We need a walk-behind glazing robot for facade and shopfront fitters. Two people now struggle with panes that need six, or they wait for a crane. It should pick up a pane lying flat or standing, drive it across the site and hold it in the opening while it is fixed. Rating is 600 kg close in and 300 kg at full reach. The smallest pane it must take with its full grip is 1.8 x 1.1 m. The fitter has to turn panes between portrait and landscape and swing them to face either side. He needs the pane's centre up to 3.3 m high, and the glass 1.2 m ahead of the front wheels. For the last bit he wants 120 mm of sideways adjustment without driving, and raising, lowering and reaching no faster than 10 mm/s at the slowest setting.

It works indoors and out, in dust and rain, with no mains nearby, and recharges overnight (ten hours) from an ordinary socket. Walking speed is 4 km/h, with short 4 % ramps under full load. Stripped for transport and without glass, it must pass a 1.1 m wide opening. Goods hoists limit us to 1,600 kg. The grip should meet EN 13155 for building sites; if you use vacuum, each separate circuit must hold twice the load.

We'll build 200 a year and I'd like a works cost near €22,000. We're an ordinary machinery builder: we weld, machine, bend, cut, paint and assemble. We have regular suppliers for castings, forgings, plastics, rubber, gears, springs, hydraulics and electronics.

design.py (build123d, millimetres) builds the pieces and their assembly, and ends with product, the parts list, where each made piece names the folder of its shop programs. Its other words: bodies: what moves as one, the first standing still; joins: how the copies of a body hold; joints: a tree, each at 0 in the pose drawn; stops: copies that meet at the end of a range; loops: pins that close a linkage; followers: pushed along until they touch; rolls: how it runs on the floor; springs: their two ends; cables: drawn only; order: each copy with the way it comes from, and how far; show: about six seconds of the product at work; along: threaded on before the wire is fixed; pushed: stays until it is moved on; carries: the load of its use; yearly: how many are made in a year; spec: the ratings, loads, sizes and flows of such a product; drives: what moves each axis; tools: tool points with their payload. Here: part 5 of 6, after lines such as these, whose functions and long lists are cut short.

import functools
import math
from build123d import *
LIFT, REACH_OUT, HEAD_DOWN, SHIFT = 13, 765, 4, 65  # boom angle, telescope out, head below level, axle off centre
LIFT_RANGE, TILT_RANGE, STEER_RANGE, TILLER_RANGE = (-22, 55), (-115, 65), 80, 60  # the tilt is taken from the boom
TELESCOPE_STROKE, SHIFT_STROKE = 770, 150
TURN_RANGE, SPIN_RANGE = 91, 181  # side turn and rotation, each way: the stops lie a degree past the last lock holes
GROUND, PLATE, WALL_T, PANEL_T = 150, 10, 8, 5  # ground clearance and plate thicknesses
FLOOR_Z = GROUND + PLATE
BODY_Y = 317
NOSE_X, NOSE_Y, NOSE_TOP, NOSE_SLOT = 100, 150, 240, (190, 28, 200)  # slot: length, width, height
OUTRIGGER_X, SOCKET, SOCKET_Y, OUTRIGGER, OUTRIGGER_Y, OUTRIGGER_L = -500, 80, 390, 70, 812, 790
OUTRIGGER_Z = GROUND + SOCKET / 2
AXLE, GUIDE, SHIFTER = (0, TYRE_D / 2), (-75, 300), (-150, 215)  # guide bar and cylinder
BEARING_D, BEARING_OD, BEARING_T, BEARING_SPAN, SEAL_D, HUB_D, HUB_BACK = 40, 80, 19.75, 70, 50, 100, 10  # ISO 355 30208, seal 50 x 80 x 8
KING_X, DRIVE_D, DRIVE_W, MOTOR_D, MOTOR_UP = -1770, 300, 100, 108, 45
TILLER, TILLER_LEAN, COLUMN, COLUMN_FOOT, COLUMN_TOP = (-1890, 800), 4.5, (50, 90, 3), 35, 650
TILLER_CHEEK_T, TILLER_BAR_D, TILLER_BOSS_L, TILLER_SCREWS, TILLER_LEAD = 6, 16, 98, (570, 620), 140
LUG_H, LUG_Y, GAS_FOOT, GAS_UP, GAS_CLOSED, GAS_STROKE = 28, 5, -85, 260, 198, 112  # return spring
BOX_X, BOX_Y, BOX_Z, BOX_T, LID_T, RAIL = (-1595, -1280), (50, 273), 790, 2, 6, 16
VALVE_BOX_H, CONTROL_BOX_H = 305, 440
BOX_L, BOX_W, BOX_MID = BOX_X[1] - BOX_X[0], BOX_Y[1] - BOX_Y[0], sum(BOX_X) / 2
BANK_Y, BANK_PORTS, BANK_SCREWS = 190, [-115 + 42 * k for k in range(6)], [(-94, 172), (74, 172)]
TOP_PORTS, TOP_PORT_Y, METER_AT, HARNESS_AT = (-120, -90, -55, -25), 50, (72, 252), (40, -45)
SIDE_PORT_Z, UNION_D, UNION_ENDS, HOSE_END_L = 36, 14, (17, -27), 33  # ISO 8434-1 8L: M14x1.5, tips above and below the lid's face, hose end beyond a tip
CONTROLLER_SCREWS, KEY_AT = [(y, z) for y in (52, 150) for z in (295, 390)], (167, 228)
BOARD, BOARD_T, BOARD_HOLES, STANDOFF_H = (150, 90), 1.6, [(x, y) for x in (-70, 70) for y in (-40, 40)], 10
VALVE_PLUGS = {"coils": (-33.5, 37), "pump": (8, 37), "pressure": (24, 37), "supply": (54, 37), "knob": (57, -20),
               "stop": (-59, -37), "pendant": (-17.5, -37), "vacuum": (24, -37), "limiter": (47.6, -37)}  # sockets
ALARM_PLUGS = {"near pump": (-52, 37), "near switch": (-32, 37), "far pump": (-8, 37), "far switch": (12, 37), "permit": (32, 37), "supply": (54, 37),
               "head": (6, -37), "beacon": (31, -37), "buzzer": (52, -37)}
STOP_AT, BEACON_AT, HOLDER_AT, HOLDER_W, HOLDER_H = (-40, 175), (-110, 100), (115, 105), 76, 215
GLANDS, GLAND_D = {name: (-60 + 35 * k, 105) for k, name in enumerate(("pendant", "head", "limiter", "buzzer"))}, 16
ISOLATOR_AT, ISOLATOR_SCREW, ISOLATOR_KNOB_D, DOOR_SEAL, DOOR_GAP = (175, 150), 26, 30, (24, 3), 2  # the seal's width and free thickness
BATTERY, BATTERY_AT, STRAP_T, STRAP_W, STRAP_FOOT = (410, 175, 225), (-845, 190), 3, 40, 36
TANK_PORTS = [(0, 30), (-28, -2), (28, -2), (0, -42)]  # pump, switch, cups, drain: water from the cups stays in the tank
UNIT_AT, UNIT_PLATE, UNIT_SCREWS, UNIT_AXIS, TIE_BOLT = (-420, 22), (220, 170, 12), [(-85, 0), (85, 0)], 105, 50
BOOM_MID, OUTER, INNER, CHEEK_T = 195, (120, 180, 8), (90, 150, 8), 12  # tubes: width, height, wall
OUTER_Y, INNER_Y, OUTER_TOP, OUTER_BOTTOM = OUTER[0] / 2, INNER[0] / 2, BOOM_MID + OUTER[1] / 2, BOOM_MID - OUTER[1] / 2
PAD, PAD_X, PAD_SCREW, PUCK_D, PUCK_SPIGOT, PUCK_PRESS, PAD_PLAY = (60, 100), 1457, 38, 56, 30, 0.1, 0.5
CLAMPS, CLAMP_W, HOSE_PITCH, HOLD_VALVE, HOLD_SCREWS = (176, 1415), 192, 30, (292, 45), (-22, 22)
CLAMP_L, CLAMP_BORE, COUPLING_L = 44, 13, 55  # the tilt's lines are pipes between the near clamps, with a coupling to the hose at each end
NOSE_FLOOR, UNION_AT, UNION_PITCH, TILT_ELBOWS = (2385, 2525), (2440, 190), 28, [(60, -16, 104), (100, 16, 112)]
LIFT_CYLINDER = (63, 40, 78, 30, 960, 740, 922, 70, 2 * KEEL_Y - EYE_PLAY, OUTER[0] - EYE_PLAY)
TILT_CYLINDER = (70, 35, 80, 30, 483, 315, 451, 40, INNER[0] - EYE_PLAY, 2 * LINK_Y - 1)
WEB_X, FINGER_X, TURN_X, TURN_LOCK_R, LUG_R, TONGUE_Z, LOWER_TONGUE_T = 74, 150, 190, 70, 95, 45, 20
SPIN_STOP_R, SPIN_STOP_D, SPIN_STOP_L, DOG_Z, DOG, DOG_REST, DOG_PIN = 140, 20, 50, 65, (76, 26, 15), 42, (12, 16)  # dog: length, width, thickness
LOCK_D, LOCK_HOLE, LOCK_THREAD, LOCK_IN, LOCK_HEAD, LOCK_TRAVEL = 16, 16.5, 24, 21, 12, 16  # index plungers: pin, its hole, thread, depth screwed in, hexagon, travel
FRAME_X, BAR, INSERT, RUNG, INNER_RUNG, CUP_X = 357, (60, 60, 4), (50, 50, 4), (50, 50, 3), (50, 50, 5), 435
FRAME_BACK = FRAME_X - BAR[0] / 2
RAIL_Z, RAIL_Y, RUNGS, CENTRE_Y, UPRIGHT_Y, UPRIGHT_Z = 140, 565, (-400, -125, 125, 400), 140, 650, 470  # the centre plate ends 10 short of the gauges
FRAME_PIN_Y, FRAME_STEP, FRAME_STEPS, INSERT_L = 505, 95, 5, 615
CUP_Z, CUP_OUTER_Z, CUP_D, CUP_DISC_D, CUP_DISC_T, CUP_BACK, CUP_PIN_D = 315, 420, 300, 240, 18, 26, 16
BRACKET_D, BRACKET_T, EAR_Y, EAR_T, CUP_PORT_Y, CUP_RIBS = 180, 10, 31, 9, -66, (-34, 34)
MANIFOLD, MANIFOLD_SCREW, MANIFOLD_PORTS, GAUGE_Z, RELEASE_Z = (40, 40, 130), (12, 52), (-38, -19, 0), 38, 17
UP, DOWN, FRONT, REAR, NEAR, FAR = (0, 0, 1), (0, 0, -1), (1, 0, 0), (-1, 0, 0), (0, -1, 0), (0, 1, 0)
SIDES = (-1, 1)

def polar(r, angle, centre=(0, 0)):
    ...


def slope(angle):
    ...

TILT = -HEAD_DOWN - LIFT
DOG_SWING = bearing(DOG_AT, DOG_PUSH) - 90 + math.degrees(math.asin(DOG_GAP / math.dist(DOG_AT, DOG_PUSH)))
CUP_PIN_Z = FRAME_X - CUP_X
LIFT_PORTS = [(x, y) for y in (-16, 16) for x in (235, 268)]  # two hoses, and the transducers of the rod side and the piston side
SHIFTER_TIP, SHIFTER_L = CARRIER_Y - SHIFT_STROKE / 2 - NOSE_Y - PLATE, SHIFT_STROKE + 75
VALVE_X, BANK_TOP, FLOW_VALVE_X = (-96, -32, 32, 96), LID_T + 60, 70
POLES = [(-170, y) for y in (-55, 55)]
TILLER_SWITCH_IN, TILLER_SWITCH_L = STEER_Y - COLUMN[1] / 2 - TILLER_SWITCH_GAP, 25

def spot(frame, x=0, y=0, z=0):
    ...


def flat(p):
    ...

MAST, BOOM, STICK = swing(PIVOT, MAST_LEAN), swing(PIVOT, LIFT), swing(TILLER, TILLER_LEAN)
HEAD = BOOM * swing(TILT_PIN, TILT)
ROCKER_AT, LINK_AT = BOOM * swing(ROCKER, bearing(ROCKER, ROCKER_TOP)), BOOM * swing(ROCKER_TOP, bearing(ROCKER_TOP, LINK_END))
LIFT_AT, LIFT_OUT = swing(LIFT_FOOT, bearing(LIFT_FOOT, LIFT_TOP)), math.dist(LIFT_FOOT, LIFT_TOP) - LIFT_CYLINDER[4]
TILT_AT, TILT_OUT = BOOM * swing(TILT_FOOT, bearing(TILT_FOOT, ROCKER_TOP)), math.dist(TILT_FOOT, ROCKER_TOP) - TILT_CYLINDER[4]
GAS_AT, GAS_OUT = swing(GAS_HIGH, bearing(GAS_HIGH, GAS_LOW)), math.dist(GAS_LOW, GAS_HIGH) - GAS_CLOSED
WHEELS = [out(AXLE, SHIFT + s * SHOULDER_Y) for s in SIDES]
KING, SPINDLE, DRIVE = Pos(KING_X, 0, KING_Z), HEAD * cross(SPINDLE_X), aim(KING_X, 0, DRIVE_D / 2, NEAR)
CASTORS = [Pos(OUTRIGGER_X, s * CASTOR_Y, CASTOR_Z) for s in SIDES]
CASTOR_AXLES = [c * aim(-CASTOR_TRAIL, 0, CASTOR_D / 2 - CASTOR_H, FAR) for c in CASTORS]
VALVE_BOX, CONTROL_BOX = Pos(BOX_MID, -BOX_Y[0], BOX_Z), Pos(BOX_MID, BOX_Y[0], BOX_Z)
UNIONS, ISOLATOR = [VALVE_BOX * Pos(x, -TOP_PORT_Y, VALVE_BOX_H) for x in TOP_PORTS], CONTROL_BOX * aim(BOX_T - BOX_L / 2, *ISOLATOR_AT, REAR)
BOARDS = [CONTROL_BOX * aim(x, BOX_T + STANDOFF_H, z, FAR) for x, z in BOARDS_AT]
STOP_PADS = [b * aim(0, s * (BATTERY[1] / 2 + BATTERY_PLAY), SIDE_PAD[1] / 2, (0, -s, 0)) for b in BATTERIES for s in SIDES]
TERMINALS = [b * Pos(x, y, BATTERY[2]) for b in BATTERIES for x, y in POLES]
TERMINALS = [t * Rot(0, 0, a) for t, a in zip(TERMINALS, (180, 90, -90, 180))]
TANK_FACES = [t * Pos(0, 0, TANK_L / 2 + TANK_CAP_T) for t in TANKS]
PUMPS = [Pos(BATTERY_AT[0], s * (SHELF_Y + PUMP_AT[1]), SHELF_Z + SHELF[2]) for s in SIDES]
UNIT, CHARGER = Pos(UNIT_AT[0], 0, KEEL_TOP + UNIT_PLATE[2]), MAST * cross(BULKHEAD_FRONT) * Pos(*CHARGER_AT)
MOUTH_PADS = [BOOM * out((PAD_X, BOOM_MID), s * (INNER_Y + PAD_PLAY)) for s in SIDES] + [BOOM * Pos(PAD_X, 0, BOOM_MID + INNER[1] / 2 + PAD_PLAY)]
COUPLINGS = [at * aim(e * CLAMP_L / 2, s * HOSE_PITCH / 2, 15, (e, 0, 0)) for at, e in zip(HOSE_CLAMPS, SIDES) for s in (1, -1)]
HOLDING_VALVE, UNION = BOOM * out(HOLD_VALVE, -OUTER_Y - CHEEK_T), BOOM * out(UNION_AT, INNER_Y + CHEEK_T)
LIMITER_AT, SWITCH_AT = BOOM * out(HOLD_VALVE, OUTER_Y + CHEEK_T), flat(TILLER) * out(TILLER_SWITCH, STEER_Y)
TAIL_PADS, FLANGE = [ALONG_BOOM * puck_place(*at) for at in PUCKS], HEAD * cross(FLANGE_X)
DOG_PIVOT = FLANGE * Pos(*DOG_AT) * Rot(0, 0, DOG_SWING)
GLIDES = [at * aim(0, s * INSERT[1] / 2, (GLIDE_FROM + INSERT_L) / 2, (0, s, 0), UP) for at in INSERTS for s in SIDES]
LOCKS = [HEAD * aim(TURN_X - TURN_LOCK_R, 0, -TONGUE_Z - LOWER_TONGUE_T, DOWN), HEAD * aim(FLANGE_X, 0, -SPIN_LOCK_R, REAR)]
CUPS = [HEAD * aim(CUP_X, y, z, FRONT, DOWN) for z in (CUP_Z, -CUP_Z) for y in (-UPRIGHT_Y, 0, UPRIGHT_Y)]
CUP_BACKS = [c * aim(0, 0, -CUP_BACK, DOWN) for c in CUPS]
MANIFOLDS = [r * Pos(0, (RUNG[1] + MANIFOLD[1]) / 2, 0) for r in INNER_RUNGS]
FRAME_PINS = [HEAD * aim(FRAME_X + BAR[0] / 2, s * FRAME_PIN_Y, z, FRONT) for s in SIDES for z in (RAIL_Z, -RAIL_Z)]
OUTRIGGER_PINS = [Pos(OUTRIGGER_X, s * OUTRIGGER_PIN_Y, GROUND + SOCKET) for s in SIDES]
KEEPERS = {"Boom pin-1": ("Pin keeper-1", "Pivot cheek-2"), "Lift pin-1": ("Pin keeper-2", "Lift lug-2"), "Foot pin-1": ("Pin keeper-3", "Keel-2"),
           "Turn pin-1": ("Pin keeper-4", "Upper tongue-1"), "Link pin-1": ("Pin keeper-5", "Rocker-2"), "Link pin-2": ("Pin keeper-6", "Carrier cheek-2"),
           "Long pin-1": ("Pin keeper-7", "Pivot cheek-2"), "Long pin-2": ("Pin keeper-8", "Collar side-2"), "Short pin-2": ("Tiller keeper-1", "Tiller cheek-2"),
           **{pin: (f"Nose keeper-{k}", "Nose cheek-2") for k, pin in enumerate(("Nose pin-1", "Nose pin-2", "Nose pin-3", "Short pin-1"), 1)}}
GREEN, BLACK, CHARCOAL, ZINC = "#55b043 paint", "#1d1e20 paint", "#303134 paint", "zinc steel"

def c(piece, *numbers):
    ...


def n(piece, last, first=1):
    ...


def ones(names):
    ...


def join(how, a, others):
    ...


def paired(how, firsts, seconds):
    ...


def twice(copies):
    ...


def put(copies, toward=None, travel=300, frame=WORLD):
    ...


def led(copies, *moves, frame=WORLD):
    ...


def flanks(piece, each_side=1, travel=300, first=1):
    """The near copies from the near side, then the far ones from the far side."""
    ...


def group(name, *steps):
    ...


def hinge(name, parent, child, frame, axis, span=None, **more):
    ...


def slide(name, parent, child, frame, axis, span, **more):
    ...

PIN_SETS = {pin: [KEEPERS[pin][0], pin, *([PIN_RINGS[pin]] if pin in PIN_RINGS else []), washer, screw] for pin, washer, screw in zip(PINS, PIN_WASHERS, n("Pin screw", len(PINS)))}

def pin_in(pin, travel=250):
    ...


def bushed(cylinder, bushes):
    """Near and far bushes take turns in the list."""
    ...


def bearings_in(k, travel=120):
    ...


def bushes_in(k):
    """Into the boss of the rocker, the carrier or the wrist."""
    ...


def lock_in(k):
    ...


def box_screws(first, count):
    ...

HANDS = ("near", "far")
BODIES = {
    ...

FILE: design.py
    "lift barrel": ["Lift barrel-1", *c("Eye bush", 1, 2)], "lift rod": ["Lift rod-1", *c("Eye bush", 3, 4)],
    "boom": [*ones("Outer boom, Boom cap, Collar top, Boom roller, Holding valve, Load limiter, Telescope barrel"), *n("Pivot cheek", 2), *n("Lift lug", 2), *n("Collar side", 2), *n("Mouth pad", 3),
             *n("Mouth shim", 3), *n("Pad insert", 6), *n("Pad screw", 6), *n("Limiter screw", 2), *n("Hose coupling", 4),
             *n("Roller bush", 2), *n("Small shim ring", 2), *n("Hose clamp", 4), *n("Clamp screw", 4), *n("Valve screw", 2), *[copy for pin in ("Boom pin-1", "Lift pin-1", "Long pin-1", "Long pin-2") for copy in PIN_SETS[pin]]],
    "inner boom": [*ones("Inner boom, Nose floor, Nose tie, Wire anchor, Telescope rod, Tube union, Union screw"), *n("Tail pad", 5), *n("Tail shim", 5),
                   *n("Nose cheek", 2), *[copy for pin in (*n("Nose pin", 3), "Short pin-1") for copy in PIN_SETS[pin]]],
    "tilt barrel": ["Tilt barrel-1", *c("Eye bush", 5, 6)], "tilt rod": ["Tilt rod-1", "Eye bush-7"],
    "rocker": [*n("Rocker", 2), "Boss-3", *c("Bush", 3, 4), *c("Shim ring", 1, 2), "Grease nipple-3", *PIN_SETS["Link pin-1"]],
    "link": [*n("Curved link", 2), "Link web-1", *n("Link bush", 4)],
    "carrier": [*ones("Carrier web, Upper tongue, Lower tongue, Lock body"), *n("Carrier cheek", 2), "Boss-4", *c("Bush", 5, 6), *c("Shim ring", 3, 4), "Grease nipple-4",
                *PIN_SETS["Link pin-2"], *PIN_SETS["Turn pin-1"]],
    "turn lock": ["Lock plunger-1"],
    "wrist": [*n("Turn lug", 2), *ones("Rotation flange, Spindle, Dog screw"), *n("Rotation stop", 2), "Boss-5", *c("Bush", 7, 8), *c("Shim ring", 5, 6), "Grease nipple-5", "Lock body-2",
              *c("Bearing cone", 7, 8), "Bearing nut-4"],
    "stop dog": ["Stop dog-1"],
    "rotation lock": ["Lock plunger-2"],
    "frame": [*ones("Rotation hub, End cover, Centre plate"), "Rotation stop-3", *c("Bearing cup", 7, 8), "Shaft seal-4", *n("Manifold screw", 4), *n("Tube fitting", 6),
              *[copy for piece in "Frame rail, Rung, Inner rung, Middle upright, Manifold, Alarm switch, Release valve, Vacuum gauge".split(", ") for copy in n(piece, 2)]],
    **{f"{hand} upright": [f"Outer upright-{k}", *c("Frame insert", 2 * k - 1, 2 * k), *n("Glide strip", 4 * k, 4 * k - 3)] for k, hand in enumerate(HANDS, 1)},
    **{f"frame pin {k}": [f"Frame pin-{k}"] for k in range(1, 5)},
    **{f"cup {k}": [*[f"Cup {piece}-{k}" for piece in ("pad", "disc", "bracket", "valve", "pin", "nut")], *n("Cup screw", 4 * k, 4 * k - 3), *c("Cup spring", 2 * k - 1, 2 * k)] for k in range(1, 7)},
}
CUP_CARRIERS = ["near upright", "frame", "far upright"] * 2
CUP_GAP = -CUP_PIN_Z - CUP_BACK - BRACKET_T
CUP_ROCK = round(math.degrees(math.acos(BAR[0] / 2 / math.hypot(CUP_GAP, BRACKET_D / 2)) - math.atan2(BRACKET_D / 2, CUP_GAP)), 1)

# all welds are MAG
JOINS = [
    *join("weld", "Outrigger socket-1", ["Rear floor-1", "Front floor-1", *n("Keel", 2), *n("Sill", 2), *n("Switch pad", 2)]),
    *join("weld", "Rear floor-1", [*n("Keel", 2), *n("Sill", 2), *n("Mast side", 2), "Bulkhead-1", *n("Shelf post", 8), *n("Battery stop", 4)]),
    *join("weld", "Front floor-1", [*n("Keel", 2), *n("Sill", 2), "Front wall-1", "Near nose side-1", "Far nose side-1", "Nose plate-1"]),
    *join("weld", "Front wall-1", [*n("Keel", 2), *n("Sill", 2), *n("Side panel", 2), "Near nose side-1", "Far nose side-1"]),
    *join("weld", "Near nose side-1", ["Nose plate-1", "Axle tube-1", "Boss-1"]), *join("weld", "Far nose side-1", ["Nose plate-1", "Axle tube-1", "Boss-2"]),
    *paired("weld", n("Sill", 2), n("Side panel", 2)), *join("weld", "Unit plate-1", n("Keel", 2)),
    *[j for k in (1, 2) for j in join("weld", f"Mast side-{k}", [*n("Mast strip", 2), "Mast boss-1", "Deck-1"])],
    *join("weld", "Bulkhead-1", [*n("Mast side", 2), *n("Keel", 2), *n("Side panel", 2), *n("Rear side", 2), "Hood filler-1"]),
    *[j for k in (1, 2) for j in join("weld", f"Rear side-{k}", ["Tail plate-1", "Deck-1", "Under deck-1"])],
    *join("weld", "Deck-1", ["Tail plate-1", "Kingpin housing-1", *n("Steering stop", 2)]), *join("weld", "Under deck-1", ["Kingpin housing-1", "Tail plate-1"]),
    *paired("weld", twice(n("Outrigger", 2)), ["Outrigger cap-1", "Castor pad-1", "Outrigger cap-2", "Castor pad-2"]),
    *join("weld", "Fork top-1", ["Kingpin-1", *n("Fork side", 2)]),
    *join("weld", "Steering plate-1", ["Steering hub-1", *n("Tiller cheek", 2), "Spring lug-1"]), *paired("weld", twice(n("Tiller cheek", 2)), n("Tiller stop", 2) * 2),
    *join("weld", "Tiller column-1", ["Tiller boss-1", "Spring lug-2"]),
    *paired("weld", twice(n("Shelf", 2)), n("Tank saddle", 4)), *paired("weld", twice(n("Tank tube", 2)), n("Tank saddle", 4)),
    *paired("weld", n("Tank tube", 2), n("Tank end", 2)), *paired("weld", n("Tank tube", 2), n("Tank head", 2)),
    *paired("weld", twice(ones("Valve floor, Valve lid, Control floor, Control lid")), n("Box rail", 8)), ["Control box-1", "Control lid-1", "weld"],
    *join("weld", "Outer boom-1", ["Boom cap-1", *n("Pivot cheek", 2), *n("Lift lug", 2), *n("Collar side", 2), "Collar top-1"]), *join("weld", "Collar top-1", n("Collar side", 2)),
    *join("weld", "Inner boom-1", n("Nose cheek", 2)), *join("weld", "Nose floor-1", n("Nose cheek", 2)), *join("weld", "Nose tie-1", n("Nose cheek", 2)),
    *join("weld", "Boss-3", n("Rocker", 2)), *join("weld", "Link web-1", n("Curved link", 2)),
    *[j for k in (1, 2) for j in join("weld", f"Carrier cheek-{k}", ["Boss-4", "Carrier web-1", "Upper tongue-1", "Lower tongue-1"])],
    *join("weld", "Carrier web-1", ones("Upper tongue, Lower tongue")),  # from both sides; the fillets in the throat have a 4 mm leg, which the turn lugs clear
    *join("weld", "Boss-5", n("Turn lug", 2)), *join("weld", "Rotation flange-1", [*n("Turn lug", 2), "Spindle-1", *n("Rotation stop", 2)]),
    *join("weld", "Centre plate-1", ["Rotation hub-1", "Rotation stop-3", *n("Frame rail", 2)]),
    *[j for k in (1, 2) for j in join("weld", f"Frame rail-{k}", [*n("Rung", 2), *n("Inner rung", 2), f"Middle upright-{k}"])],
    *paired("weld", twice(n("Outer upright", 2)), n("Frame insert", 4)), *[[plate, keeper, "weld"] for keeper, plate in KEEPERS.values()],
    *paired("press", [*twice(ones("Lift barrel, Lift rod, Tilt barrel")), "Tilt rod-1"], n("Eye bush", 7)),
    *join("press", "Axle tube-1", [*n("Axle bush", 2), *n("Axle wiper", 2)]), *join("press", "Mast boss-1", n("Mast bush", 2)),
    *paired("press", [*n("Boss", 2), *twice(n("Boss", 5, 3))], n("Bush", 8)), ["Axle-1", "Far axle plate-1", "press"],
    *paired("press", twice([*n("Wheel hub", 2), "Kingpin housing-1", "Rotation hub-1"]), n("Bearing cup", 8)),
    *paired("press", [*n("Wheel hub", 2), "Kingpin housing-1", "Rotation hub-1"], n("Shaft seal", 4)), ["Rotation hub-1", "End cover-1", "press"],
    ["Kingpin housing-1", "Kingpin seal-1", "press"], *paired("press", twice(n("Mouth pad", 3)), n("Pad insert", 6)), *join("press", "Inner boom-1", n("Tail pad", 5)),
    *join("press", "Steering pin-1", ones("Steering hub, Kingpin")), *join("press", "Tiller boss-1", n("Tiller bush", 2)),
    *paired("press", twice(n("Curved link", 2)), n("Link bush", 4)), *join("press", "Boom roller-1", n("Roller bush", 2)), *join("press", "Control box-1", n("Standoff", 8)),
    *paired("glue", twice(n("Frame insert", 4)), n("Glide strip", 8)), *paired("glue", n("Battery strap", 2), n("Strap pad", 2)), ["Control door-1", "Door seal-1", "glue"],
    *paired("glue", [*n("Battery stop", 4), *twice(n("Battery strap", 2))], n("Side pad", 8)),
    *paired("clamp", twice(n("Battery", 2)), [*n("Pole cover", 3), "Terminal fuse-1"]),
    ["Pump block-1", "Oil tank-1", "press"], ["Oil tank-1", "Tank clamp-1", "clamp"], ["Unit plate-1", "Tank pad-1", "glue"], *paired("clamp", twice(n("Hose clamp", 2)), n("Hose coupling", 4)),
    *paired("overmould", n("Cup pad", 6), n("Cup disc", 6)), ["Battery meter-1", "Valve box-1", "snap"], ["Pendant magnet-1", "Pendant-1", "glue"], ["Pendant magnet-1", "Pendant holder-1", "magnet"],
]

JOINTS = [
    slide("side shift", "axle", "chassis", flat(AXLE), FAR, (SHIFT - SHIFT_STROKE / 2, SHIFT + SHIFT_STROKE / 2)),
    *[hinge(f"{hand} wheel", "axle", f"{hand} wheel", Pos(spot(w, z=BEARING_SPAN / 2)), FAR) for hand, w in zip(HANDS, WHEELS)],
    hinge("steering", "chassis", "fork", KING, UP, (-STEER_RANGE, STEER_RANGE), holds_by="hand"),
    hinge("travel", "fork", "drive wheel", Pos(spot(DRIVE)), FAR),
    hinge("tiller", "fork", "tiller", STICK, NEAR, (0, TILLER_RANGE), holds_by="hand"),  # let go, the gas spring stands it upright: 39 N m against 31 at the lower stop
    hinge("gas spring swing", "tiller", "gas barrel", GAS_AT, FAR), slide("gas spring", "gas barrel", "gas rod", GAS_AT, FRONT, (-GAS_OUT, GAS_STROKE - GAS_OUT)),
    *[j for k, (hand, s) in enumerate(zip(HANDS, SIDES)) for j in (
        slide(f"{hand} outrigger pin", "chassis", f"{hand} outrigger pin", OUTRIGGER_PINS[k], UP, (0, SOCKET + 14), loose=True),  # its ball keeps it in
        slide(f"{hand} outrigger", "chassis", f"{hand} outrigger", Pos(OUTRIGGER_X, s * BODY_Y, OUTRIGGER_Z), (0, s, 0), (0, OUTRIGGER_L - OUTRIGGER_Y + SOCKET_Y), comes_out=True,
              after={f"{hand} outrigger pin": SOCKET + 14}, holds_by=[f"Outrigger pin-{k + 1}", f"Outrigger-{k + 1}"]),
        hinge(f"{hand} castor", f"{hand} outrigger", f"{hand} castor", CASTORS[k], UP),
        hinge(f"{hand} castor wheel", f"{hand} castor", f"{hand} castor wheel", CASTOR_AXLES[k], UP))],
    hinge("lift", "chassis", "boom", BOOM, NEAR, [a - LIFT for a in LIFT_RANGE]),
    hinge("lift cylinder swing", "chassis", "lift barrel", LIFT_AT, FAR), slide("lift cylinder", "lift barrel", "lift rod", LIFT_AT, FRONT, (-LIFT_OUT, LIFT_CYLINDER[5] - LIFT_OUT)),
    slide("telescope", "boom", "inner boom", BOOM * Pos(PAD_X, 0, BOOM_MID), FRONT, (-REACH_OUT, TELESCOPE_STROKE - REACH_OUT)),
    hinge("tilt", "inner boom", "carrier", HEAD, NEAR, [a - TILT for a in TILT_RANGE]),
    hinge("rocker", "inner boom", "rocker", ROCKER_AT, FAR), hinge("link", "rocker", "link", LINK_AT, FAR),
    hinge("tilt cylinder swing", "inner boom", "tilt barrel", TILT_AT, FAR), slide("tilt cylinder", "tilt barrel", "tilt rod", TILT_AT, FRONT, (-TILT_OUT, TILT_CYLINDER[5] - TILT_OUT)),
    slide("turn lock", "carrier", "turn lock", LOCKS[0], UP, (0, LOCK_TRAVEL)),
    hinge("side turn", "carrier", "wrist", HEAD * Pos(TURN_X, 0, 0), UP, (-TURN_RANGE, TURN_RANGE), after={"turn lock": LOCK_TRAVEL}, holds_by=["Lock plunger-1", "Turn lug-2"]),
    slide("rotation lock", "wrist", "rotation lock", LOCKS[1], UP, (0, LOCK_TRAVEL)),
    hinge("rotation", "wrist", "frame", SPINDLE, UP, (-SPIN_RANGE, SPIN_RANGE), after={"rotation lock": LOCK_TRAVEL}, holds_by=["Lock plunger-2", "Centre plate-1"]),
    hinge("stop dog", "wrist", "stop dog", DOG_PIVOT * Pos(0, 0, -DOG_PIN[1] / 2), UP, (-2 * DOG_SWING, 0), holds_by="load"),
    *[slide(f"frame pin {k}", "frame", f"frame pin {k}", at, UP, (0, BAR[0] + 14), loose=True) for k, at in enumerate(FRAME_PINS, 1)],  # their balls keep them in
    *[slide(f"{hand} upright", "frame", f"{hand} upright", HEAD * Pos(FRAME_X, s * FRAME_PIN_Y, RAIL_Z), (0, s, 0), (0, (FRAME_STEPS - 1) * FRAME_STEP), comes_out=True,
            after={f"frame pin {j}": BAR[0] + 14 for j in (2 * k - 1, 2 * k)}, holds_by=[f"Frame pin-{2 * k}", f"Frame insert-{2 * k}"]) for k, (hand, s) in enumerate(zip(HANDS, SIDES), 1)],
    *[hinge(f"cup {k + 1}", CUP_CARRIERS[k], f"cup {k + 1}", CUPS[k] * Pos(0, 0, CUP_PIN_Z), FAR, (-CUP_ROCK, CUP_ROCK)) for k in range(6)],
]

ORDER = [
    put("Outrigger socket-1"), put(n("Switch pad", 2), REAR, 60), put("Rear floor-1", REAR), put("Front floor-1", FRONT), put(n("Keel", 2), UP), put("Pin keeper-3", FAR, 30),
    group("mast", put("Mast side-2"), put(n("Mast strip", 2), NEAR), put("Mast side-1", NEAR), put("Mast boss-1", NEAR)),
    put("@mast", REAR, 500), put("Bulkhead-1", UP, 1500, MAST), put("Front wall-1", FRONT, 500), *flanks("Sill"),
    put("Near nose side-1", NEAR), put("Far nose side-1", FAR), put("Axle tube-1", FAR, 600), *flanks("Boss"), put("Nose plate-1", FRONT),
    put("Unit plate-1", UP), put([*n("Shelf post", 8), *n("Battery stop", 4)], UP, 400), *flanks("Side panel"), put("Hood filler-1", FRONT), *flanks("Rear side"),
    put("Under deck-1", DOWN, 200), put("Tail plate-1", REAR), put("Deck-1", REAR, 800), put("Kingpin housing-1", UP, 400), put(n("Steering stop", 2), UP, 150),
    *flanks("Axle bush"), *flanks("Axle wiper"), *flanks("Bush"), put("Mast bush-1", NEAR), put("Mast bush-2", FAR), put(n("Grease nipple", 2), UP), put("Grease nipple-6", REAR, 200, MAST),
    *flanks("Large shim ring"), put("Grease nipple-7", FRONT, 30), put("Grease nipple-8", REAR, 30),
    put(n("Bulkhead trim", 2), FRONT, 30, MAST), put([*n("Deck trim", 2), "Tube trim-1"], UP, 30), put("Wall trim-1", FRONT, 30), put(n("Outrigger switch", 2), REAR, 45),

    put(ones("Shift barrel, Shift rod"), FAR, 450), put(n("Shift screw", 4), FAR), put("Guide bar-1", FAR, 700),
    group("axle", put("Axle-1"), put("Far axle plate-1", FAR)), put("@axle", FAR, 900), put("Near axle plate-1", NEAR), put("Axle plate screw-1", NEAR), put(c("Axle plate screw", 2, 3), FAR),
    *[step for k, (hand, v) in enumerate(zip(HANDS, (NEAR, FAR)), 1) for step in (
        group(f"{hand} hub", put(f"Wheel hub-{k}"), *bearings_in(k - 1)), put(f"@{hand} hub", v), put(f"Bearing nut-{k}", v),
        put([f"Rim-{k}", f"Tyre-{k}"], v), put(f"Hub cap-{k}", v), put(n("Wheel bolt", 6 * k, 6 * k - 5), v))],

    *bearings_in(2),
    group("fork", put("Fork top-1"), put("Kingpin-1", UP), put(n("Fork side", 2), DOWN), put(ones("Drive motor, Drive brake, Drive hub, Drive tyre"), DOWN, 400),
          put(n("Drive shim", 4), DOWN), *flanks("Drive screw", 4)),
    put("@fork", DOWN, 500), put("Bearing nut-3", UP, 100), put("Kingpin seal-1", UP, 100),
    group("steering head", put("Steering plate-1"), put("Steering hub-1", DOWN), put("Spring lug-1", UP), put(n("Tiller cheek", 2), UP), put([*n("Tiller stop", 2), "Tiller keeper-1"], FAR)),
    put("@steering head", UP), put("Steering pin-1", FAR),
    group("tiller", put("Tiller column-1"), put("Tiller boss-1", FAR), put("Spring lug-2", REAR), *flanks("Tiller bush"), put("Tiller grommet-1", FRONT, 30, STICK),
          put(ones("Tiller head, Tiller grip, Tiller throttle, Belly button"), UP, 200, STICK), put(n("Tiller screw", 2), FRONT, 60, STICK)),
    put("@tiller", UP, 900, STICK), *pin_in("Short pin-2"), put("Tiller switch-1", FAR, 60), put(ones("Gas spring barrel, Gas spring rod"), REAR), put(n("Gas spring screw", 2), NEAR),

    *flanks("Side weight"), put("Tail weight-1", REAR), *flanks("Weight bolt", 2), put(c("Weight bolt", 5, 6), REAR),
    *[step for k, (hand, v) in enumerate(zip(HANDS, (NEAR, FAR)), 1) for step in (
        group(f"{hand} outrigger", put(f"Outrigger-{k}"), put(f"Outrigger cap-{k}", v), put(f"Castor pad-{k}", DOWN), put([f"Castor {part}-{k}" for part in ("head", "fork", "wheel", "tread")], DOWN),
              put(n("Castor screw", 4 * k, 4 * k - 3), DOWN)),
        put(f"@{hand} outrigger", v, 500), put(f"Outrigger pin-{k}", UP, 150))],

    bushed("Lift", n("Eye bush", 4)), put("@lift cylinder", FRONT, 900, LIFT_AT), *pin_in("Foot pin-1", 150),
    *[put(f"Side pad-{k}", UP, 20, at) for k, at in enumerate(STOP_PADS, 1)], put(n("Battery", 2), UP, 800), put([*n("Pole cover", 3), "Terminal fuse-1"], UP, 800),
    *[step for k, hand in enumerate(HANDS, 1) for step in (
        group(f"{hand} strap", put(f"Battery strap-{k}"), put(f"Strap pad-{k}", DOWN), put(f"Side pad-{2 * k + 3}", FRONT, 20), put(f"Side pad-{2 * k + 4}", REAR, 20)), put(f"@{hand} strap", UP, 800))],
    put(n("Strap screw", 4), UP, 800),
    put("Charger-1", FRONT, 1300, MAST), put(n("Charger screw", 4), FRONT, 100, MAST),
    *[step for k, hand in enumerate(HANDS, 1) for step in (
        group(f"{hand} vacuum set", put(f"Shelf-{k}"), put(c("Tank saddle", 2 * k - 1, 2 * k), UP), put(f"Tank tube-{k}", UP), put(f"Tank end-{k}", REAR), put(f"Tank head-{k}", FRONT),
              put([f"{piece}-{k}" for piece in ("Check filter", "Vacuum switch", "Tank fitting", "Drain plug")], FRONT), put(f"Vacuum pump-{k}", UP), put(n("Pump screw", 4 * k, 4 * k - 3), UP)),
        put(f"@{hand} vacuum set", UP, 800), put(n("Shelf screw", 4 * k, 4 * k - 3), UP, 100))],
    group("power pack", put("Pump block-1"), put("Tank seal-1", NEAR), group("oil tank", put("Oil tank-1"), put("Tank clamp-1", FAR, 60)), put("@oil tank", NEAR),
          put("Pump motor-1", FAR), put(n("Tie bolt", 4), FAR)),
    put("Tank pad-1", UP, 30), put("@power pack", UP, 600), put(n("Unit bolt", 2), UP, 400),

    group("valve box", put("Valve box-1"), put("Battery meter-1", FRONT, 80),
          group("valve floor", put("Valve floor-1"), put(n("Box rail", 2), UP), put("Valve bank-1", UP), put(n("Bank screw", 2), DOWN), put(n("Hose fitting", 6), DOWN),
                put(n("Hose fitting", 10, 7), FAR), put("Lead grommet-1", UP)),
          group("valve lid", put("Valve lid-1"), put(c("Box rail", 3, 4), DOWN), put(n("Bulkhead union", 4), UP), put(n("Union nut", 4), DOWN), put(n("Hose end", 4), UP), put(n("Hose end", 8, 5), DOWN)),
          put("@valve floor", DOWN), put("@valve lid", UP), *box_screws(1, 4)),
    put("@valve box", NEAR, 400), put(n("Box screw", 4), NEAR, 300), put("Valve door-1", NEAR), put(n("Door screw", 4), NEAR),
    group("control box", put("Control box-1"), group("control lid", put("Control lid-1"), put(c("Box rail", 7, 8), DOWN)), put("@control lid", UP),
          put(n("Standoff", 8), NEAR), put(ones("Valve board, Alarm board"), FAR), put(n("Board screw", 8), FAR),
          put("Traction controller-1", FAR), put(n("Controller screw", 4), FRONT), put("Key switch-1", FRONT), led("Panel nut-3", (-45, 0, 0), (0, 200, 0)),
          put([*ones("Stop button, Beacon"), *n("Cable gland", 4)], UP), led(n("Panel nut", 2), (0, 0, -45), (0, 200, 0)),
          led("Isolator-1", (40, 0, 0), (0, 200, 0)), put(n("Isolator screw", 2), REAR),
          put("Pendant holder-1", UP), put(n("Holder screw", 2), UP), put("Buzzer-1", FRONT), put("Panel nut-4", REAR),
          group("pendant", put("Pendant-1"), put("Pendant magnet-1", FRONT)), put("@pendant", REAR),
          group("control floor", put("Control floor-1"), put(c("Box rail", 5, 6), UP), put("Box trim-1", DOWN, 30), put(ones("Contactor, Fuse box"), UP), put(n("Part screw", 4), UP)),
          put("@control floor", DOWN), *box_screws(9, 2)),
    put("@control box", FAR, 400), put(n("Box screw", 8, 5), FAR, 300),
    group("control door", put("Control door-1"), put("Door seal-1", NEAR)), put("@control door", FAR), put(n("Door screw", 8, 5), FAR),

    group("boom", put("Outer boom-1"), put("Boom cap-1", REAR, 100, BOOM), *flanks("Pivot cheek"), *flanks("Lift lug"), *flanks("Collar side"), put("Collar top-1", UP, 100, BOOM), put(c("Pin keeper", 1, 2, 7, 8), FAR, 30),
          group("inner boom", put("Inner boom-1"), put("Nose cheek-1", NEAR), put(ones("Nose floor, Nose tie"), FAR), put("Nose cheek-2", FAR), put(n("Nose keeper", 4), FAR, 30),
                *[put(f"Tail {piece}-{k}", UP, 50, at) for k, at in enumerate(TAIL_PADS, 1) for piece in ("shim", "pad")]),
          put("@inner boom", FRONT, 800, BOOM),
          *[step for k, at in enumerate(MOUTH_PADS, 1) for step in (
              group(f"mouth pad {k}", put(f"Mouth pad-{k}"), put(c("Pad insert", 2 * k - 1, 2 * k), UP, 30, at)), put(f"@mouth pad {k}", FRONT, 150, BOOM), put(f"Mouth shim-{k}", FRONT, 150, BOOM))],
          *flanks("Pad screw", 2), put(c("Pad screw", 5, 6), UP, 60, BOOM),
          group("roller", put("Boom roller-1"), *flanks("Roller bush"), *flanks("Small shim ring")), put("@roller", DOWN, 150, BOOM), *pin_in("Long pin-2"),
          put(ones("Telescope barrel, Telescope rod"), DOWN, 300, BOOM), *pin_in("Long pin-1"), *pin_in("Short pin-1"),
          *flanks("Hose clamp", 2), put(c("Hose coupling", 1, 2), REAR, 60, BOOM), put(c("Hose coupling", 3, 4), FRONT, 60, BOOM), *flanks("Clamp screw", 2),
          put("Holding valve-1", NEAR), put(n("Valve screw", 2), NEAR),
          put(ones("Load limiter, Wire anchor, Tube union"), FAR), put([*n("Limiter screw", 2), "Union screw-1"], FAR)),
    put("@boom", UP, 500), *pin_in("Boom pin-1"), *pin_in("Lift pin-1"),
    group("rocker", put("Boss-3"), *flanks("Rocker"), put("Pin keeper-5", FAR, 30), *bushes_in(2)), put("@rocker", UP, 400, BOOM), *pin_in("Nose pin-2"),
    group("carrier", put("Carrier web-1"), put("Upper tongue-1", UP, 100, HEAD), put("Lower tongue-1", DOWN, 100, HEAD), *flanks("Carrier cheek"), put("Boss-4", FAR),
          put("Pin keeper-4", UP, 30, HEAD), put("Pin keeper-6", FAR, 30), *bushes_in(3),
          group("link", put("Link web-1"), *flanks("Curved link"), *flanks("Link bush", 2)), put("@link", UP, 300, HEAD), *pin_in("Link pin-2")),
    put("@carrier", FRONT, 600, BOOM), *pin_in("Nose pin-3"),
    bushed("Tilt", n("Eye bush", 7, 5)), put("@tilt cylinder", UP, 300, BOOM), *pin_in("Nose pin-1"), *pin_in("Link pin-1"),
    group("wrist", put("Rotation flange-1"), put(["Spindle-1", *n("Rotation stop", 2)], REAR, 200, HEAD), put(n("Turn lug", 2), REAR, 200, HEAD), put("Boss-5", UP, 150, HEAD),
          *bushes_in(4), lock_in(2), put("Stop dog-1", REAR, 200, HEAD), put("Dog screw-1", REAR, 60, HEAD)),
    put("@wrist", FRONT, 300, HEAD), *pin_in("Turn pin-1"), lock_in(1),
    group("frame", put("Frame rail-2"), put([*n("Rung", 2), *n("Inner rung", 2)], UP, 100, HEAD), put("Frame rail-1", UP, 100, HEAD),
          put("Middle upright-1", UP, 100, HEAD), put("Middle upright-2", DOWN, 100, HEAD),
          group("centre plate", put("Centre plate-1"), put("Rotation stop-3", REAR, 60, HEAD)), put("@centre plate", REAR, 100, HEAD), put("Rotation hub-1", FRONT, 200, HEAD), *bearings_in(3),
          *[step for k, (hand, m) in enumerate(zip(HANDS, MANIFOLDS), 1) for step in (
              group(f"{hand} manifold", put(f"Manifold-{k}"), put(f"Alarm switch-{k}", UP, 50, m), put(f"Release valve-{k}", FAR, 50, m), put([f"Vacuum gauge-{k}", *n("Tube fitting", 3 * k, 3 * k - 2)], REAR, 50, m)),
              put(f"@{hand} manifold", FRONT, 200, m), put(c("Manifold screw", 2 * k - 1, 2 * k), FAR, 80, m))]),
    put("@frame", FRONT, 300, HEAD), put("Bearing nut-4", FRONT, 100, HEAD), put("End cover-1", FRONT, 100, HEAD),
    *[step for k, (hand, v) in enumerate(zip(HANDS, (NEAR, FAR)), 1) for step in (
        group(f"{hand} upright", put(c("Frame insert", 2 * k - 1, 2 * k)), put(f"Outer upright-{k}", v),
              *[put(f"Glide strip-{j + 1}", UP, 30, GLIDES[j]) for j in range(4 * k - 4, 4 * k)]),
        put(f"@{hand} upright", v, 700))],
    put(n("Frame pin", 4), FRONT, 150, HEAD),
    *[step for k in range(1, 7) for step in (
        group(f"cup {k}", put(f"Cup disc-{k}"), put(f"Cup pad-{k}", FRONT, 100, HEAD), put(f"Cup valve-{k}", REAR, 100, HEAD), put(f"Cup bracket-{k}", REAR, 100, HEAD),
              put([*n("Cup screw", 4 * k, 4 * k - 3), *c("Cup spring", 2 * k - 1, 2 * k)], REAR, 100, HEAD)),
        put(f"@cup {k}", FRONT, 200, HEAD), put(f"Cup pin-{k}", NEAR, 150), put(f"Cup nut-{k}", FAR, 60))],
    led("Hood-1", (0, 0, 40), (1500, 0, 0)), *flanks("Hood screw", 2, 60),
]


# ================================================================ hoses and cables
HOSE, PIPE, BLUE, ORANGE, RED = "black rubber", "zinc steel", "#1f5fb0 plastic", "#e2643a plastic", "red rubber"

def cable(d, finish, *legs, bend=0):
    """Each leg is a body and the corners of the way over it; a corner is rounded by the bend's radius where there is room."""
    bodies, corners = zip(*[(body, Vector(p)) for body, *points in legs for p in points])
    ways = [(b - a).normalized() for a, b in zip(corners, corners[1:])]
    room = [(b - a).length / (1 if k in (0, len(ways) - 1) else 2) for k, (a, b) in enumerate(zip(corners, corners[1:]))]
    through = [(bodies[0], corners[0], ways[0])]
    for k in range(1, len(ways)):
        cut = min(room[k - 1], room[k], (bend or 4.5 * d) * slope(ways[k - 1].get_angle(ways[k]) / 2))
        through += [(bodies[k], corners[k] - ways[k - 1] * cut, ways[k - 1]), (bodies[k], corners[k] + ways[k] * cut, ways[k])]
    last = (bodies[-1], corners[-1], ways[-1])
    through = [b for a, b in zip([None, *through], through) if a is None or min((b[1] - a[1]).length, (b[1] - last[1]).length) > 4] + [last]
    return {"d": d, "finish": finish, "through": [[body, [round(v, 2) for v in p], [round(v, 4) for v in w]] for body, p, w in through]}


def wire(d, *corners, finish=HOSE, bend=0):
    return cable(d, finish, ("chassis", *corners), bend=bend)


def over(frame, *points):
    return [spot(frame, *p) for p in points]


def in_box(*points):
    return over(CONTROL_BOX, *points)


def plug(board, at, rise):
    """From a terminal block straight out from its board."""
    return over(BOARDS[board], (*at, BOARD_T + 10), (*at, rise))


def trunk(x, y, lane, z):
    """From a place on the control box's floor down through the deck and forward through the bulkhead."""
    return [(BOX_MID + x, BOX_Y[0] + y, z), (-1235, lane, z), (-1125, lane, z)]


def drop(k, lane, z):
    """From a port of the valve bank down through the deck and forward through the bulkhead."""
    x, y = BOX_MID + BANK_PORTS[k], -BOX_Y[0] - BANK_Y
    return [(x, y, BOX_Z + LID_T - 44), (x, y, 702), (x, -128, 672), (x, -128, z), (-1235, lane, z), (-1130, lane, z)]


CLAMP_Y, FITTING_Z = OUTER_Y + CHEEK_T + 15, BOX_Z + VALVE_BOX_H + UNION_ENDS[0] + HOSE_END_L
TOP_X, TOP_Y = [BOX_MID + x for x in TOP_PORTS], -BOX_Y[0] - TOP_PORT_Y
HOSE_W, HOSE_TIE = [CLAMP_W + HOSE_PITCH / 2, CLAMP_W - HOSE_PITCH / 2], (-1590, -1466, 1392)  # the tie: from x, to x, height
COIL, COIL_R, COIL_TURNS = (1580, 2270, 135, 135), 60, 3  # from, to, y, height
SLACK, SLACK_X, SLACK_R, SLACK_TURNS = (470, 400), FRAME_BACK - 32, 37, 3  # coils behind the rails, from and to, which pay out as the uprights slide
POLE_X, POLE_Y, POLE_Z, SHIFT_END = BATTERY_AT[0] + POLES[0][0], [BATTERY_AT[1] + y for x, y in POLES], FLOOR_Z + BATTERY[2] + 9, NOSE_Y + PLATE - SHIFTER_L
FUSE_TOP, CONTACTOR_TOP, CONTROLLER_X, CONTROLLER_Z, STEM_Z = LID_T + 59, LID_T + 109, BOX_L / 2 - BOX_T - 58, 284, CONTROL_BOX_H - 38


def cup_port(k, reach):
    return over(CUP_BACKS[k], (0, 26 - CUP_PORT_Y, 25), (0, 26 - CUP_PORT_Y + reach, 25))


def manifold_port(m, k, reach):
    return over(MANIFOLDS[m], *[(-MANIFOLD[0] / 2 - 19 - r, 0, MANIFOLD_PORTS[k]) for r in (reach, 0)])


def release_port(m):
    return over(MANIFOLDS[m], *[(-26 - r, MANIFOLD[1] / 2 + 17, RELEASE_Z) for r in (60, 0)])


def slack(s, row):
    """The coil at the near (-1) or far (1) end of the lower (-1) or upper (1) rail."""
    count = 4 * SLACK_TURNS
    rings = [polar(SLACK_R, row * (135 + 90 * j), (SLACK_X, row * RAIL_Z)) for j in range(count + 1)]
    return over(HEAD, *[(x, s * (SLACK[0] + (SLACK[1] - SLACK[0]) * j / count), z) for j, (x, z) in enumerate(rings)])


def boom_coil(r, start):
    return over(BOOM, *[(COIL[0] + (COIL[1] - COIL[0]) * j / (4 * COIL_TURNS), *polar(r, start - 90 * j, COIL[2:])) for j in range(4 * COIL_TURNS + 1)])


def wrist_coil(r, s):
    return over(HEAD, *[(200 + 4 * j, *polar(r, 90 + s * (90 * j - 45), (s * 55, -205))) for j in range(2, 20)])


def tie_loop(first, last):
    """A loop round the hoses that rise from the valve box, from one x to another."""
    middle, inner, outer = (first + last) / 2, TOP_Y + 8, TOP_Y - 18
    return [(middle, inner), (first, inner), (first, outer), (last, outer), (last, inner), (middle + 5, inner)]


def gland(name, *heights):
    return in_box(*[(*GLANDS[name], z) for z in heights])


HYDRAULICS = [
    # pressure and return, side shift, lift
    *[cable(12, HOSE, ("chassis", *drop(k, -90, z), (-790, -90, z), *over(UNIT, (-200, 45, up), (-90, 45, up)))) for k, z, up in ((2, 350, 50), (3, 372, 90))],
    *[cable(12, HOSE, ("chassis", *drop(k, -70, z), (-1040, -70, low), (-440, -70, low), (-310, y, SHIFTER[1] + up), (SHIFTER[0], y, SHIFTER[1] + up), (SHIFTER[0], SHIFT_END, SHIFTER[1] + up)))
      for k, z, low, y, up in ((0, 325, 250, -120, -8), (1, 345, 270, -120, 8))],
    *[cable(12, HOSE, ("chassis", *drop(k, -76, z)), ("lift barrel", *over(LIFT_AT, (x + 25, y, 165), (x, y, 135), (x, y, 98)))) for k, z, (x, y) in zip((4, 5), (470, 505), LIFT_PORTS)],
    # from the bank to the lid, and on round the boom's pivot
    *[cable(12, HOSE, ("chassis", (x, 74 - BOX_Y[0] - BANK_Y, BOX_Z + SIDE_PORT_Z), (x, TOP_Y, BOX_Z + SIDE_PORT_Z), (x, TOP_Y, BOX_Z + VALVE_BOX_H + UNION_ENDS[1] - HOSE_END_L))) for x in TOP_X],
    *[cable(12, HOSE, ("chassis", (TOP_X[k], TOP_Y, FITTING_Z), (TOP_X[k], TOP_Y, 1175), (TOP_X[k] + 70, TOP_Y - 5, 1285)),
            ("boom", *over(BOOM, (-112 + 30 * k, -100, 95), (-45 + 22 * k, -CLAMP_Y, w)), spot(COUPLINGS[k], z=COUPLING_L)), bend=400) for k, w in enumerate(HOSE_W)],
    *[cable(12, BLACK, ("boom", *[spot(at, z=-CLAMP_L) for at in COUPLINGS[k::2]])) for k in range(2)],
    *[cable(12, HOSE, ("boom", *over(COUPLINGS[k + 2], (0, 0, COUPLING_L), (0, 0, COUPLING_L + 55))),
            ("inner boom", *over(BOOM, (1850, -85, 135 - 22 * k), (2095 + 16 * k, -85, 235 - 14 * k))),
            ("tilt barrel", *over(TILT_AT, (255 + 18 * k, -78, z - 10), (205 + 15 * k, y, z), (x + 55, y, z))), bend=400) for k, (x, y, z) in enumerate(TILT_ELBOWS)],
    *[cable(12, HOSE, ("chassis", (TOP_X[k + 2], TOP_Y, FITTING_Z), (TOP_X[k + 2], TOP_Y, 1185), (TOP_X[k + 2] + 50, TOP_Y - 10, 1300)),
            ("boom", *over(BOOM, (-5 + 32 * k, -108, 10 - 25 * k), (60 + 35 * k, -92, w), (HOLD_VALVE[0] - 46, -92, w))), bend=200) for k, w in enumerate((HOLD_VALVE[1] + 15, HOLD_VALVE[1] - 15))],
    cable(3, "white plastic", ("boom", *[(x, y, HOSE_TIE[2] + (x - HOSE_TIE[0]) * slope(LIFT)) for x, y in tie_loop(*HOSE_TIE[:2])]), bend=12),  # the tie round these four
    *[cable(10, PIPE, ("boom", *over(BOOM, (HOLD_VALVE[0] + 46, -92, HOLD_VALVE[1] + dw), (u, -92, HOLD_VALVE[1] + dw), (u, -46, HOLD_VALVE[1] + dw)))) for u, dw in ((428, 15), (392, -15))],
]

VACUUM = [
    # each pump to its tank, and each tank along the far side of the boom to the coils
    *[cable(8, HOSE, ("chassis", *over(p, (78, 0, 88), (290, 0, 88)), *over(f, (*TANK_PORTS[0], 115), (*TANK_PORTS[0], 57)))) for p, f in zip(PUMPS, TANK_FACES)],
    *[cable(8, HOSE, ("chassis", *over(f, (*TANK_PORTS[2], 21), (*TANK_PORTS[2], 70), (TANK_PORTS[2][0], 105, 70)), (-700, 70 + 12 * k, 625), (-1100, 70 + 12 * k, 610), (-1150, 70 + 12 * k, 528),
                      (-1300, 70 + 12 * k, 528), (-1560, 70 + 12 * k, 590), (-1640, 100 + 18 * k, 590), (-1640, 100 + 18 * k, 1150), (-1560, 105 + 12 * k, 1310)),
            ("boom", *over(BOOM, (-112 + 30 * k, 100, 95), (-45 + 22 * k, CLAMP_Y, w), (CLAMPS[0] - 60, CLAMP_Y, w), (CLAMPS[1] + 100, CLAMP_Y, w))),
            ("inner boom", *boom_coil(COIL_R, 135 + 180 * k), *over(UNION, (-90, (k - 0.5) * UNION_PITCH, 10), (-30, (k - 0.5) * UNION_PITCH, 10))), bend=70)
      for k, (f, w) in enumerate(zip(TANK_FACES, HOSE_W))],
    # across the wrist to the release valves
    *[cable(8, ORANGE, ("inner boom", *over(UNION, (30, (k - 0.5) * UNION_PITCH, 10), (110, (k - 0.5) * UNION_PITCH, 10))), ("carrier", *over(HEAD, (-10, 85 + 14 * k, 10), (50, 70 + 20 * k, -160), (120, s * 30, -170))),
            ("wrist", *wrist_coil(44, s)), ("frame", *over(HEAD, (275, s * 207, -170)), *release_port(k)), bend=60)
      for k, s in enumerate(SIDES)],
    # blue feeds cups 1, 2 and 6, orange cups 3, 4 and 5. At the alarm's -60 kPa the six hold 600 kg upright 2.1 times, and one circuit's three only just (1.04 times):
    # where each circuit must hold twice the load (EN 13155, building sites), a pane over 310 kg needs a second means of holding it
    cable(8, BLUE, ("cup 1", *cup_port(0, 45)), ("near upright", *over(HEAD, (325, -895, 215), (280, -885, 10), (290, -760, -120))),
          ("frame", *over(HEAD, (295, -600, -105), (290, -420, 0), (240, -260, 0)), *manifold_port(0, 2, 75)), bend=300),
    cable(8, BLUE, ("cup 2", *cup_port(1, 60)), ("frame", *over(HEAD, (402, -175, 220), (402, -215, 88), (275, -215, 88)), *manifold_port(0, 0, 50)), bend=60),
    cable(8, BLUE, ("cup 6", *cup_port(5, 70)), ("far upright", *over(HEAD, (269, 475, -260)), *slack(1, -1)[:6]),
          ("frame", *slack(1, -1)[6:], *over(HEAD, (269, 380, -60), (305, 300, 60), (305, 280, 190), (305, -70, 190), (260, -160, 140)), *manifold_port(0, 1, 58)), bend=60),
    cable(8, ORANGE, ("cup 3", *cup_port(2, 70)), ("far upright", *over(HEAD, (269, 475, 260)), *slack(1, 1)[:6]),
          ("frame", *slack(1, 1)[6:], *over(HEAD, (260, 385, 0)), *manifold_port(1, 2, 66)), bend=60),
    cable(8, ORANGE, ("cup 4", *cup_port(3, 65)), ("near upright", *over(HEAD, (305, -800, -335), (269, -490, -250)), *slack(-1, -1)[:6]),
          ("frame", *slack(-1, -1)[6:-1], *over(HEAD, (308, -340, -205), (308, 100, -185), (270, 170, -130)), *manifold_port(1, 0, 50)), bend=60),
    cable(8, ORANGE, ("cup 5", *cup_port(4, 80)), ("frame", *over(HEAD, (425, -185, -235), (385, -200, -178), (325, -205, -225), (365, -190, -290), (420, -160, -215), (400, -70, -92),
                                                                  (400, 235, -88), (235, 235, -88)), *manifold_port(1, 1, 85)), bend=60),
]

# Supply: two 12 V 120 Ah batteries in series, through the 200 A fuse on the plus pole and the isolator to the fuse box, and charged at 18 A through its 25 A fuse.
#   The minus runs by the pump motor's stud to the controller, the minus bar and the contactor's coil.
#   Power rail, 24 V 200 A, behind the contactor, in 35 mm2:
#     pump motor, 2000 W, 110 A at the relief valve's pressure, through its start contactor;
#     traction controller, 200 A peak, to the 1200 W drive motor (62 A rated, 178 A at peak torque) and its Hall sensor, and to the 1 A spring brake.
#       The motor's 20 mm flexible cable has three 16 mm2 cores for 90 C, good for 100 A and for the peak's minute, and five thin ones for the sensor.
#       The tiller head's throttle and buttons go to it. The tiller switch is its interlock: near either stop, or with a broken lead, travel is cut and the brake closes.
#   Stop circuit, 24 V 1 A, from the first control fuse through key switch, stop button and the pendant's stop (by the valve board's stop socket) to the contactor's coil
#     and the controller's key input. Opened anywhere, it drops pump, valves and travel, and the brake closes. The pendant's 5 m lead is drawn short
#   Valve rail, 24 V 9 A, from behind the contactor through the second control fuse: the valve board, whose transistors drive eight 0.85 A coils and the start contactor.
#     The coils' 10 mm harness carries on to the battery meter and to the flow valve's amplifier (0.85 A, and the 0 to 10 V speed signal).
#     The pendant's knob, on a second plug of its lead, sets that signal; at each press of a button it rises from nothing in about half a second.
#     The board feeds the load limiter, the lift cylinder's two pressure transducers and the pendant's three commons:
#     retract and side shift are always free; lower and tilt pass the limiter's second relay; lift and extend pass its first relay, the alarm board's vacuum relay and, in series with that, both outrigger switches.
#     The limiter takes the cylinder's force as the piston side's pressure less 0.6 of the rod side's, so the pressure that opens the counterbalance valve doesn't count as load.
#     From that, boom angle and draw wire it works the load out, against 600 kg drawn in and 300 kg at full reach. On overload both its relays drop,
#     and the second closes again once the boom is drawn in, so that the load can be set down. A broken lead bars the same moves.
#   Vacuum rail, 24 V 6 A, from the third control fuse, live until the isolator is opened: the alarm board, which runs two 2.5 A vacuum pumps from the tanks' switches,
#     each behind its own fuse. The head's four-core lead carries two loops: both alarm switches in series, on the cups' side of the release valves, and both release contacts.
#     With neither loop closed (a circuit worse than -60 kPa, one lever at release, a broken lead, no supply) the buzzer sounds, the beacon shows red and the vacuum relay drops.
#     A 9 V cell on the board keeps the warning going without the supply. The beacon shows green while both circuits hold.
# The cables' ties and clips are left out
WIRING = [
    # batteries, isolator, contactor, pump motor and controller
    wire(12, (POLE_X, 9 - POLE_Y[0], POLE_Z), (POLE_X, POLE_Y[0] - 9, POLE_Z)),
    wire(12, *over(ISOLATOR, (-16, 0, -59)), *in_box((-62, 96, ISOLATOR_AT[1])), *trunk(-62, 96, 108, POLE_Z + 8)[:2], (-1115, 108, POLE_Z + 4), (-1115, POLE_Y[1], POLE_Z + 4), spot(TERMINALS[3], 50, 0, 13), finish=RED),
    wire(12, *over(ISOLATOR, (16, 0, -59)), *in_box((-87, 177, FUSE_TOP)), finish=RED),
    wire(12, *in_box((-63, 180, FUSE_TOP), (-63, 180, 170), (83, 175, 170), (83, 175, CONTACTOR_TOP)), finish=RED),
    wire(12, *in_box((107, 175, CONTACTOR_TOP), (107, 175, 160), (100, 135, 205), (115, 135, CONTROLLER_Z - 35), (115, 135, CONTROLLER_Z)), finish=RED),
    wire(12, *in_box((107, 171, CONTACTOR_TOP - 7), (92, 96, CONTACTOR_TOP - 7)), *trunk(92, 96, 90, 350), (-575, 72, 350), *over(UNIT, (-140, 110, 190), (-80, 135, 190), (-25, 135, 190)), finish=RED),
    wire(12, (POLE_X - 9, -POLE_Y[1], POLE_Z), (-1115, -POLE_Y[1], POLE_Z), (-1115, 20, POLE_Z + 10), (-1040, 72, 330), (-590, 72, 310), (-492, 190, 310), *over(UNIT, (-72, 190, UNIT_AXIS - 5))),
    wire(12, *in_box((116, 96, CONTROLLER_Z)), *trunk(116, 96, 90, 372), (-545, 90, 372), *over(UNIT, (-135, 190, UNIT_AXIS), (-82, 190, UNIT_AXIS))),
    wire(6, *over(CHARGER, (-70, -58, 30), (-70, -120, 30)), (-1135, -POLE_Y[1], POLE_Z + 10), (POLE_X - 9, -POLE_Y[1], POLE_Z + 10), bend=20),
    wire(6, *over(CHARGER, (70, -58, 30), (70, -85, 30)), (-1150, 0, 578), (-1125, 117, 578), *trunk(-44, 98, 117, 435)[::-1], *in_box((-44, 98, 30), (-63, 150, 30)), finish=RED, bend=20),
    # drive motor, brake, tiller head and tiller switch
    *[cable(d, HOSE, ("chassis", *in_box((CONTROLLER_X, 94, z), (x, 94, z)), (BOX_MID + x, BOX_Y[0] + 94, low), (-1600, 140, low - 45), (-1595, 0, low - 45), (-1590, y + 10, 410)),
            ("fork", (-1660, y - 35, 335), *over(DRIVE, (0, MOTOR_UP + 140, -y), (0, MOTOR_UP + top, -y))), bend=70)
      for d, x, z, low, y, top in ((20, -82, 305, 500, -112, 54), (6, -104, 330, 540, -155, 50))],
    cable(8, HOSE, ("chassis", *in_box((CONTROLLER_X, 96, 350), (-116, 96, 350), (-116, 96, -45)), (-1680, 150, 745)), ("fork", (-1740, 20, 800)),
          ("tiller", *over(STICK, (110, 0, TILLER_LEAD), (-12, 0, TILLER_LEAD), (-12, 0, COLUMN_TOP - 100))), bend=34),
    cable(4, HOSE, ("chassis", *in_box((CONTROLLER_X, 84, 345), (-116, 84, 345), (-116, 84, -35)), (-1675, 138, 755)),
          ("fork", (-1745, 35, 790), (-1830, 130, 830), *over(SWITCH_AT, (0, 0, 75), (0, 0, 7 + TILLER_SWITCH_L))), bend=30),
    # stop circuit and the boards' supplies
    wire(4, *in_box((-75, 200, FUSE_TOP - 14), (-75, 200, KEY_AT[1] - 4), (60, KEY_AT[0], KEY_AT[1] - 4), (BOX_L / 2 - 38, KEY_AT[0], KEY_AT[1] - 4)), finish=RED),
    wire(4, *in_box((BOX_L / 2 - 38, KEY_AT[0], KEY_AT[1] + 4), (STOP_AT[0] + 4, STOP_AT[1], KEY_AT[1] + 14), (STOP_AT[0] + 4, STOP_AT[1], STEM_Z)), finish=RED),
    wire(4, *in_box((STOP_AT[0] - 4, STOP_AT[1], STEM_Z), (STOP_AT[0] - 4, STOP_AT[1], 245), (-96, 150, 215), (-96, 56, 215)), *plug(0, (VALVE_PLUGS["stop"][0] - 2.5, -37), 44)[::-1], finish=RED),
    wire(4, *plug(0, (VALVE_PLUGS["stop"][0] + 2.5, -37), 36), *in_box((-96, 50, 200), (-96, 190, 200), (-30, 195, 150), (-30, 195, 70), (71, 195, 70)), finish=RED),
    wire(4, *in_box((71, 185, 50), (40, 185, 50), (40, 145, 250), (40, 145, 295), (CONTROLLER_X, 145, 295))),
    wire(4, *in_box((104, 115, CONTROLLER_Z), (104, 115, 235), (0, 135, 212), (0, 205, 205), (0, 205, 20), (-51, 205, 20))),
    wire(4, *in_box((-51, 190, 20), (20, 190, 20), (20, 165, 30), (71, 165, 30))),
    wire(4, *in_box((107, 179, CONTACTOR_TOP - 7), (107, 212, CONTACTOR_TOP - 7), (107, 212, 38), (-20, 212, 38), (-51, 198, 38)), finish=RED),
    wire(6, *plug(0, VALVE_PLUGS["supply"], 110), *in_box((4, 172, 42), (-51, 172, 42))),
    wire(6, *plug(1, ALARM_PLUGS["supply"], 108), *in_box((-15, 120, 130), (-15, 160, 30), (-51, 160, 30))),
    # valve board, pendant and load limiter
    wire(10, *plug(0, VALVE_PLUGS["coils"], 50), *in_box((-83.5, 62, -50)), *over(VALVE_BOX, (-86, HARNESS_AT[1], -50), (*HARNESS_AT, -50), (*HARNESS_AT, BANK_TOP + 28), (VALVE_X[2], 69 - BANK_Y, BANK_TOP + 28)), bend=38),
    wire(5, *over(VALVE_BOX, (VALVE_X[3], 69 - BANK_Y, BANK_TOP + 70), (VALVE_X[3], -METER_AT[0], BANK_TOP + 70), (80, -METER_AT[0], METER_AT[1]), (BOX_L / 2 - 35, -METER_AT[0], METER_AT[1]))),
    wire(5, *over(VALVE_BOX, (VALVE_X[3], 69 - BANK_Y, BANK_TOP + 28), (VALVE_X[3], 90 - BANK_Y, BANK_TOP + 28), (VALVE_X[3], 90 - BANK_Y, SIDE_PORT_Z + 15))),
    wire(5, *plug(0, VALVE_PLUGS["pump"], 50), *trunk(-42, 62, 66, 420), (-560, 66, 420), *over(UNIT, (-90, 170, 170), (-25, 170, 175))),
    *[cable(5, HOSE, ("chassis", *plug(0, (VALVE_PLUGS["pressure"][0] + 4 * e, VALVE_PLUGS["pressure"][1]), 50), *trunk(-26 + 4 * e, 62, 66, 495 + 5 * e)),
            ("lift barrel", *over(LIFT_AT, (x + 27, 25, 165), (x, y, 130), (x, y, 98)))) for e, (x, y) in zip(SIDES, LIFT_PORTS[2:])],
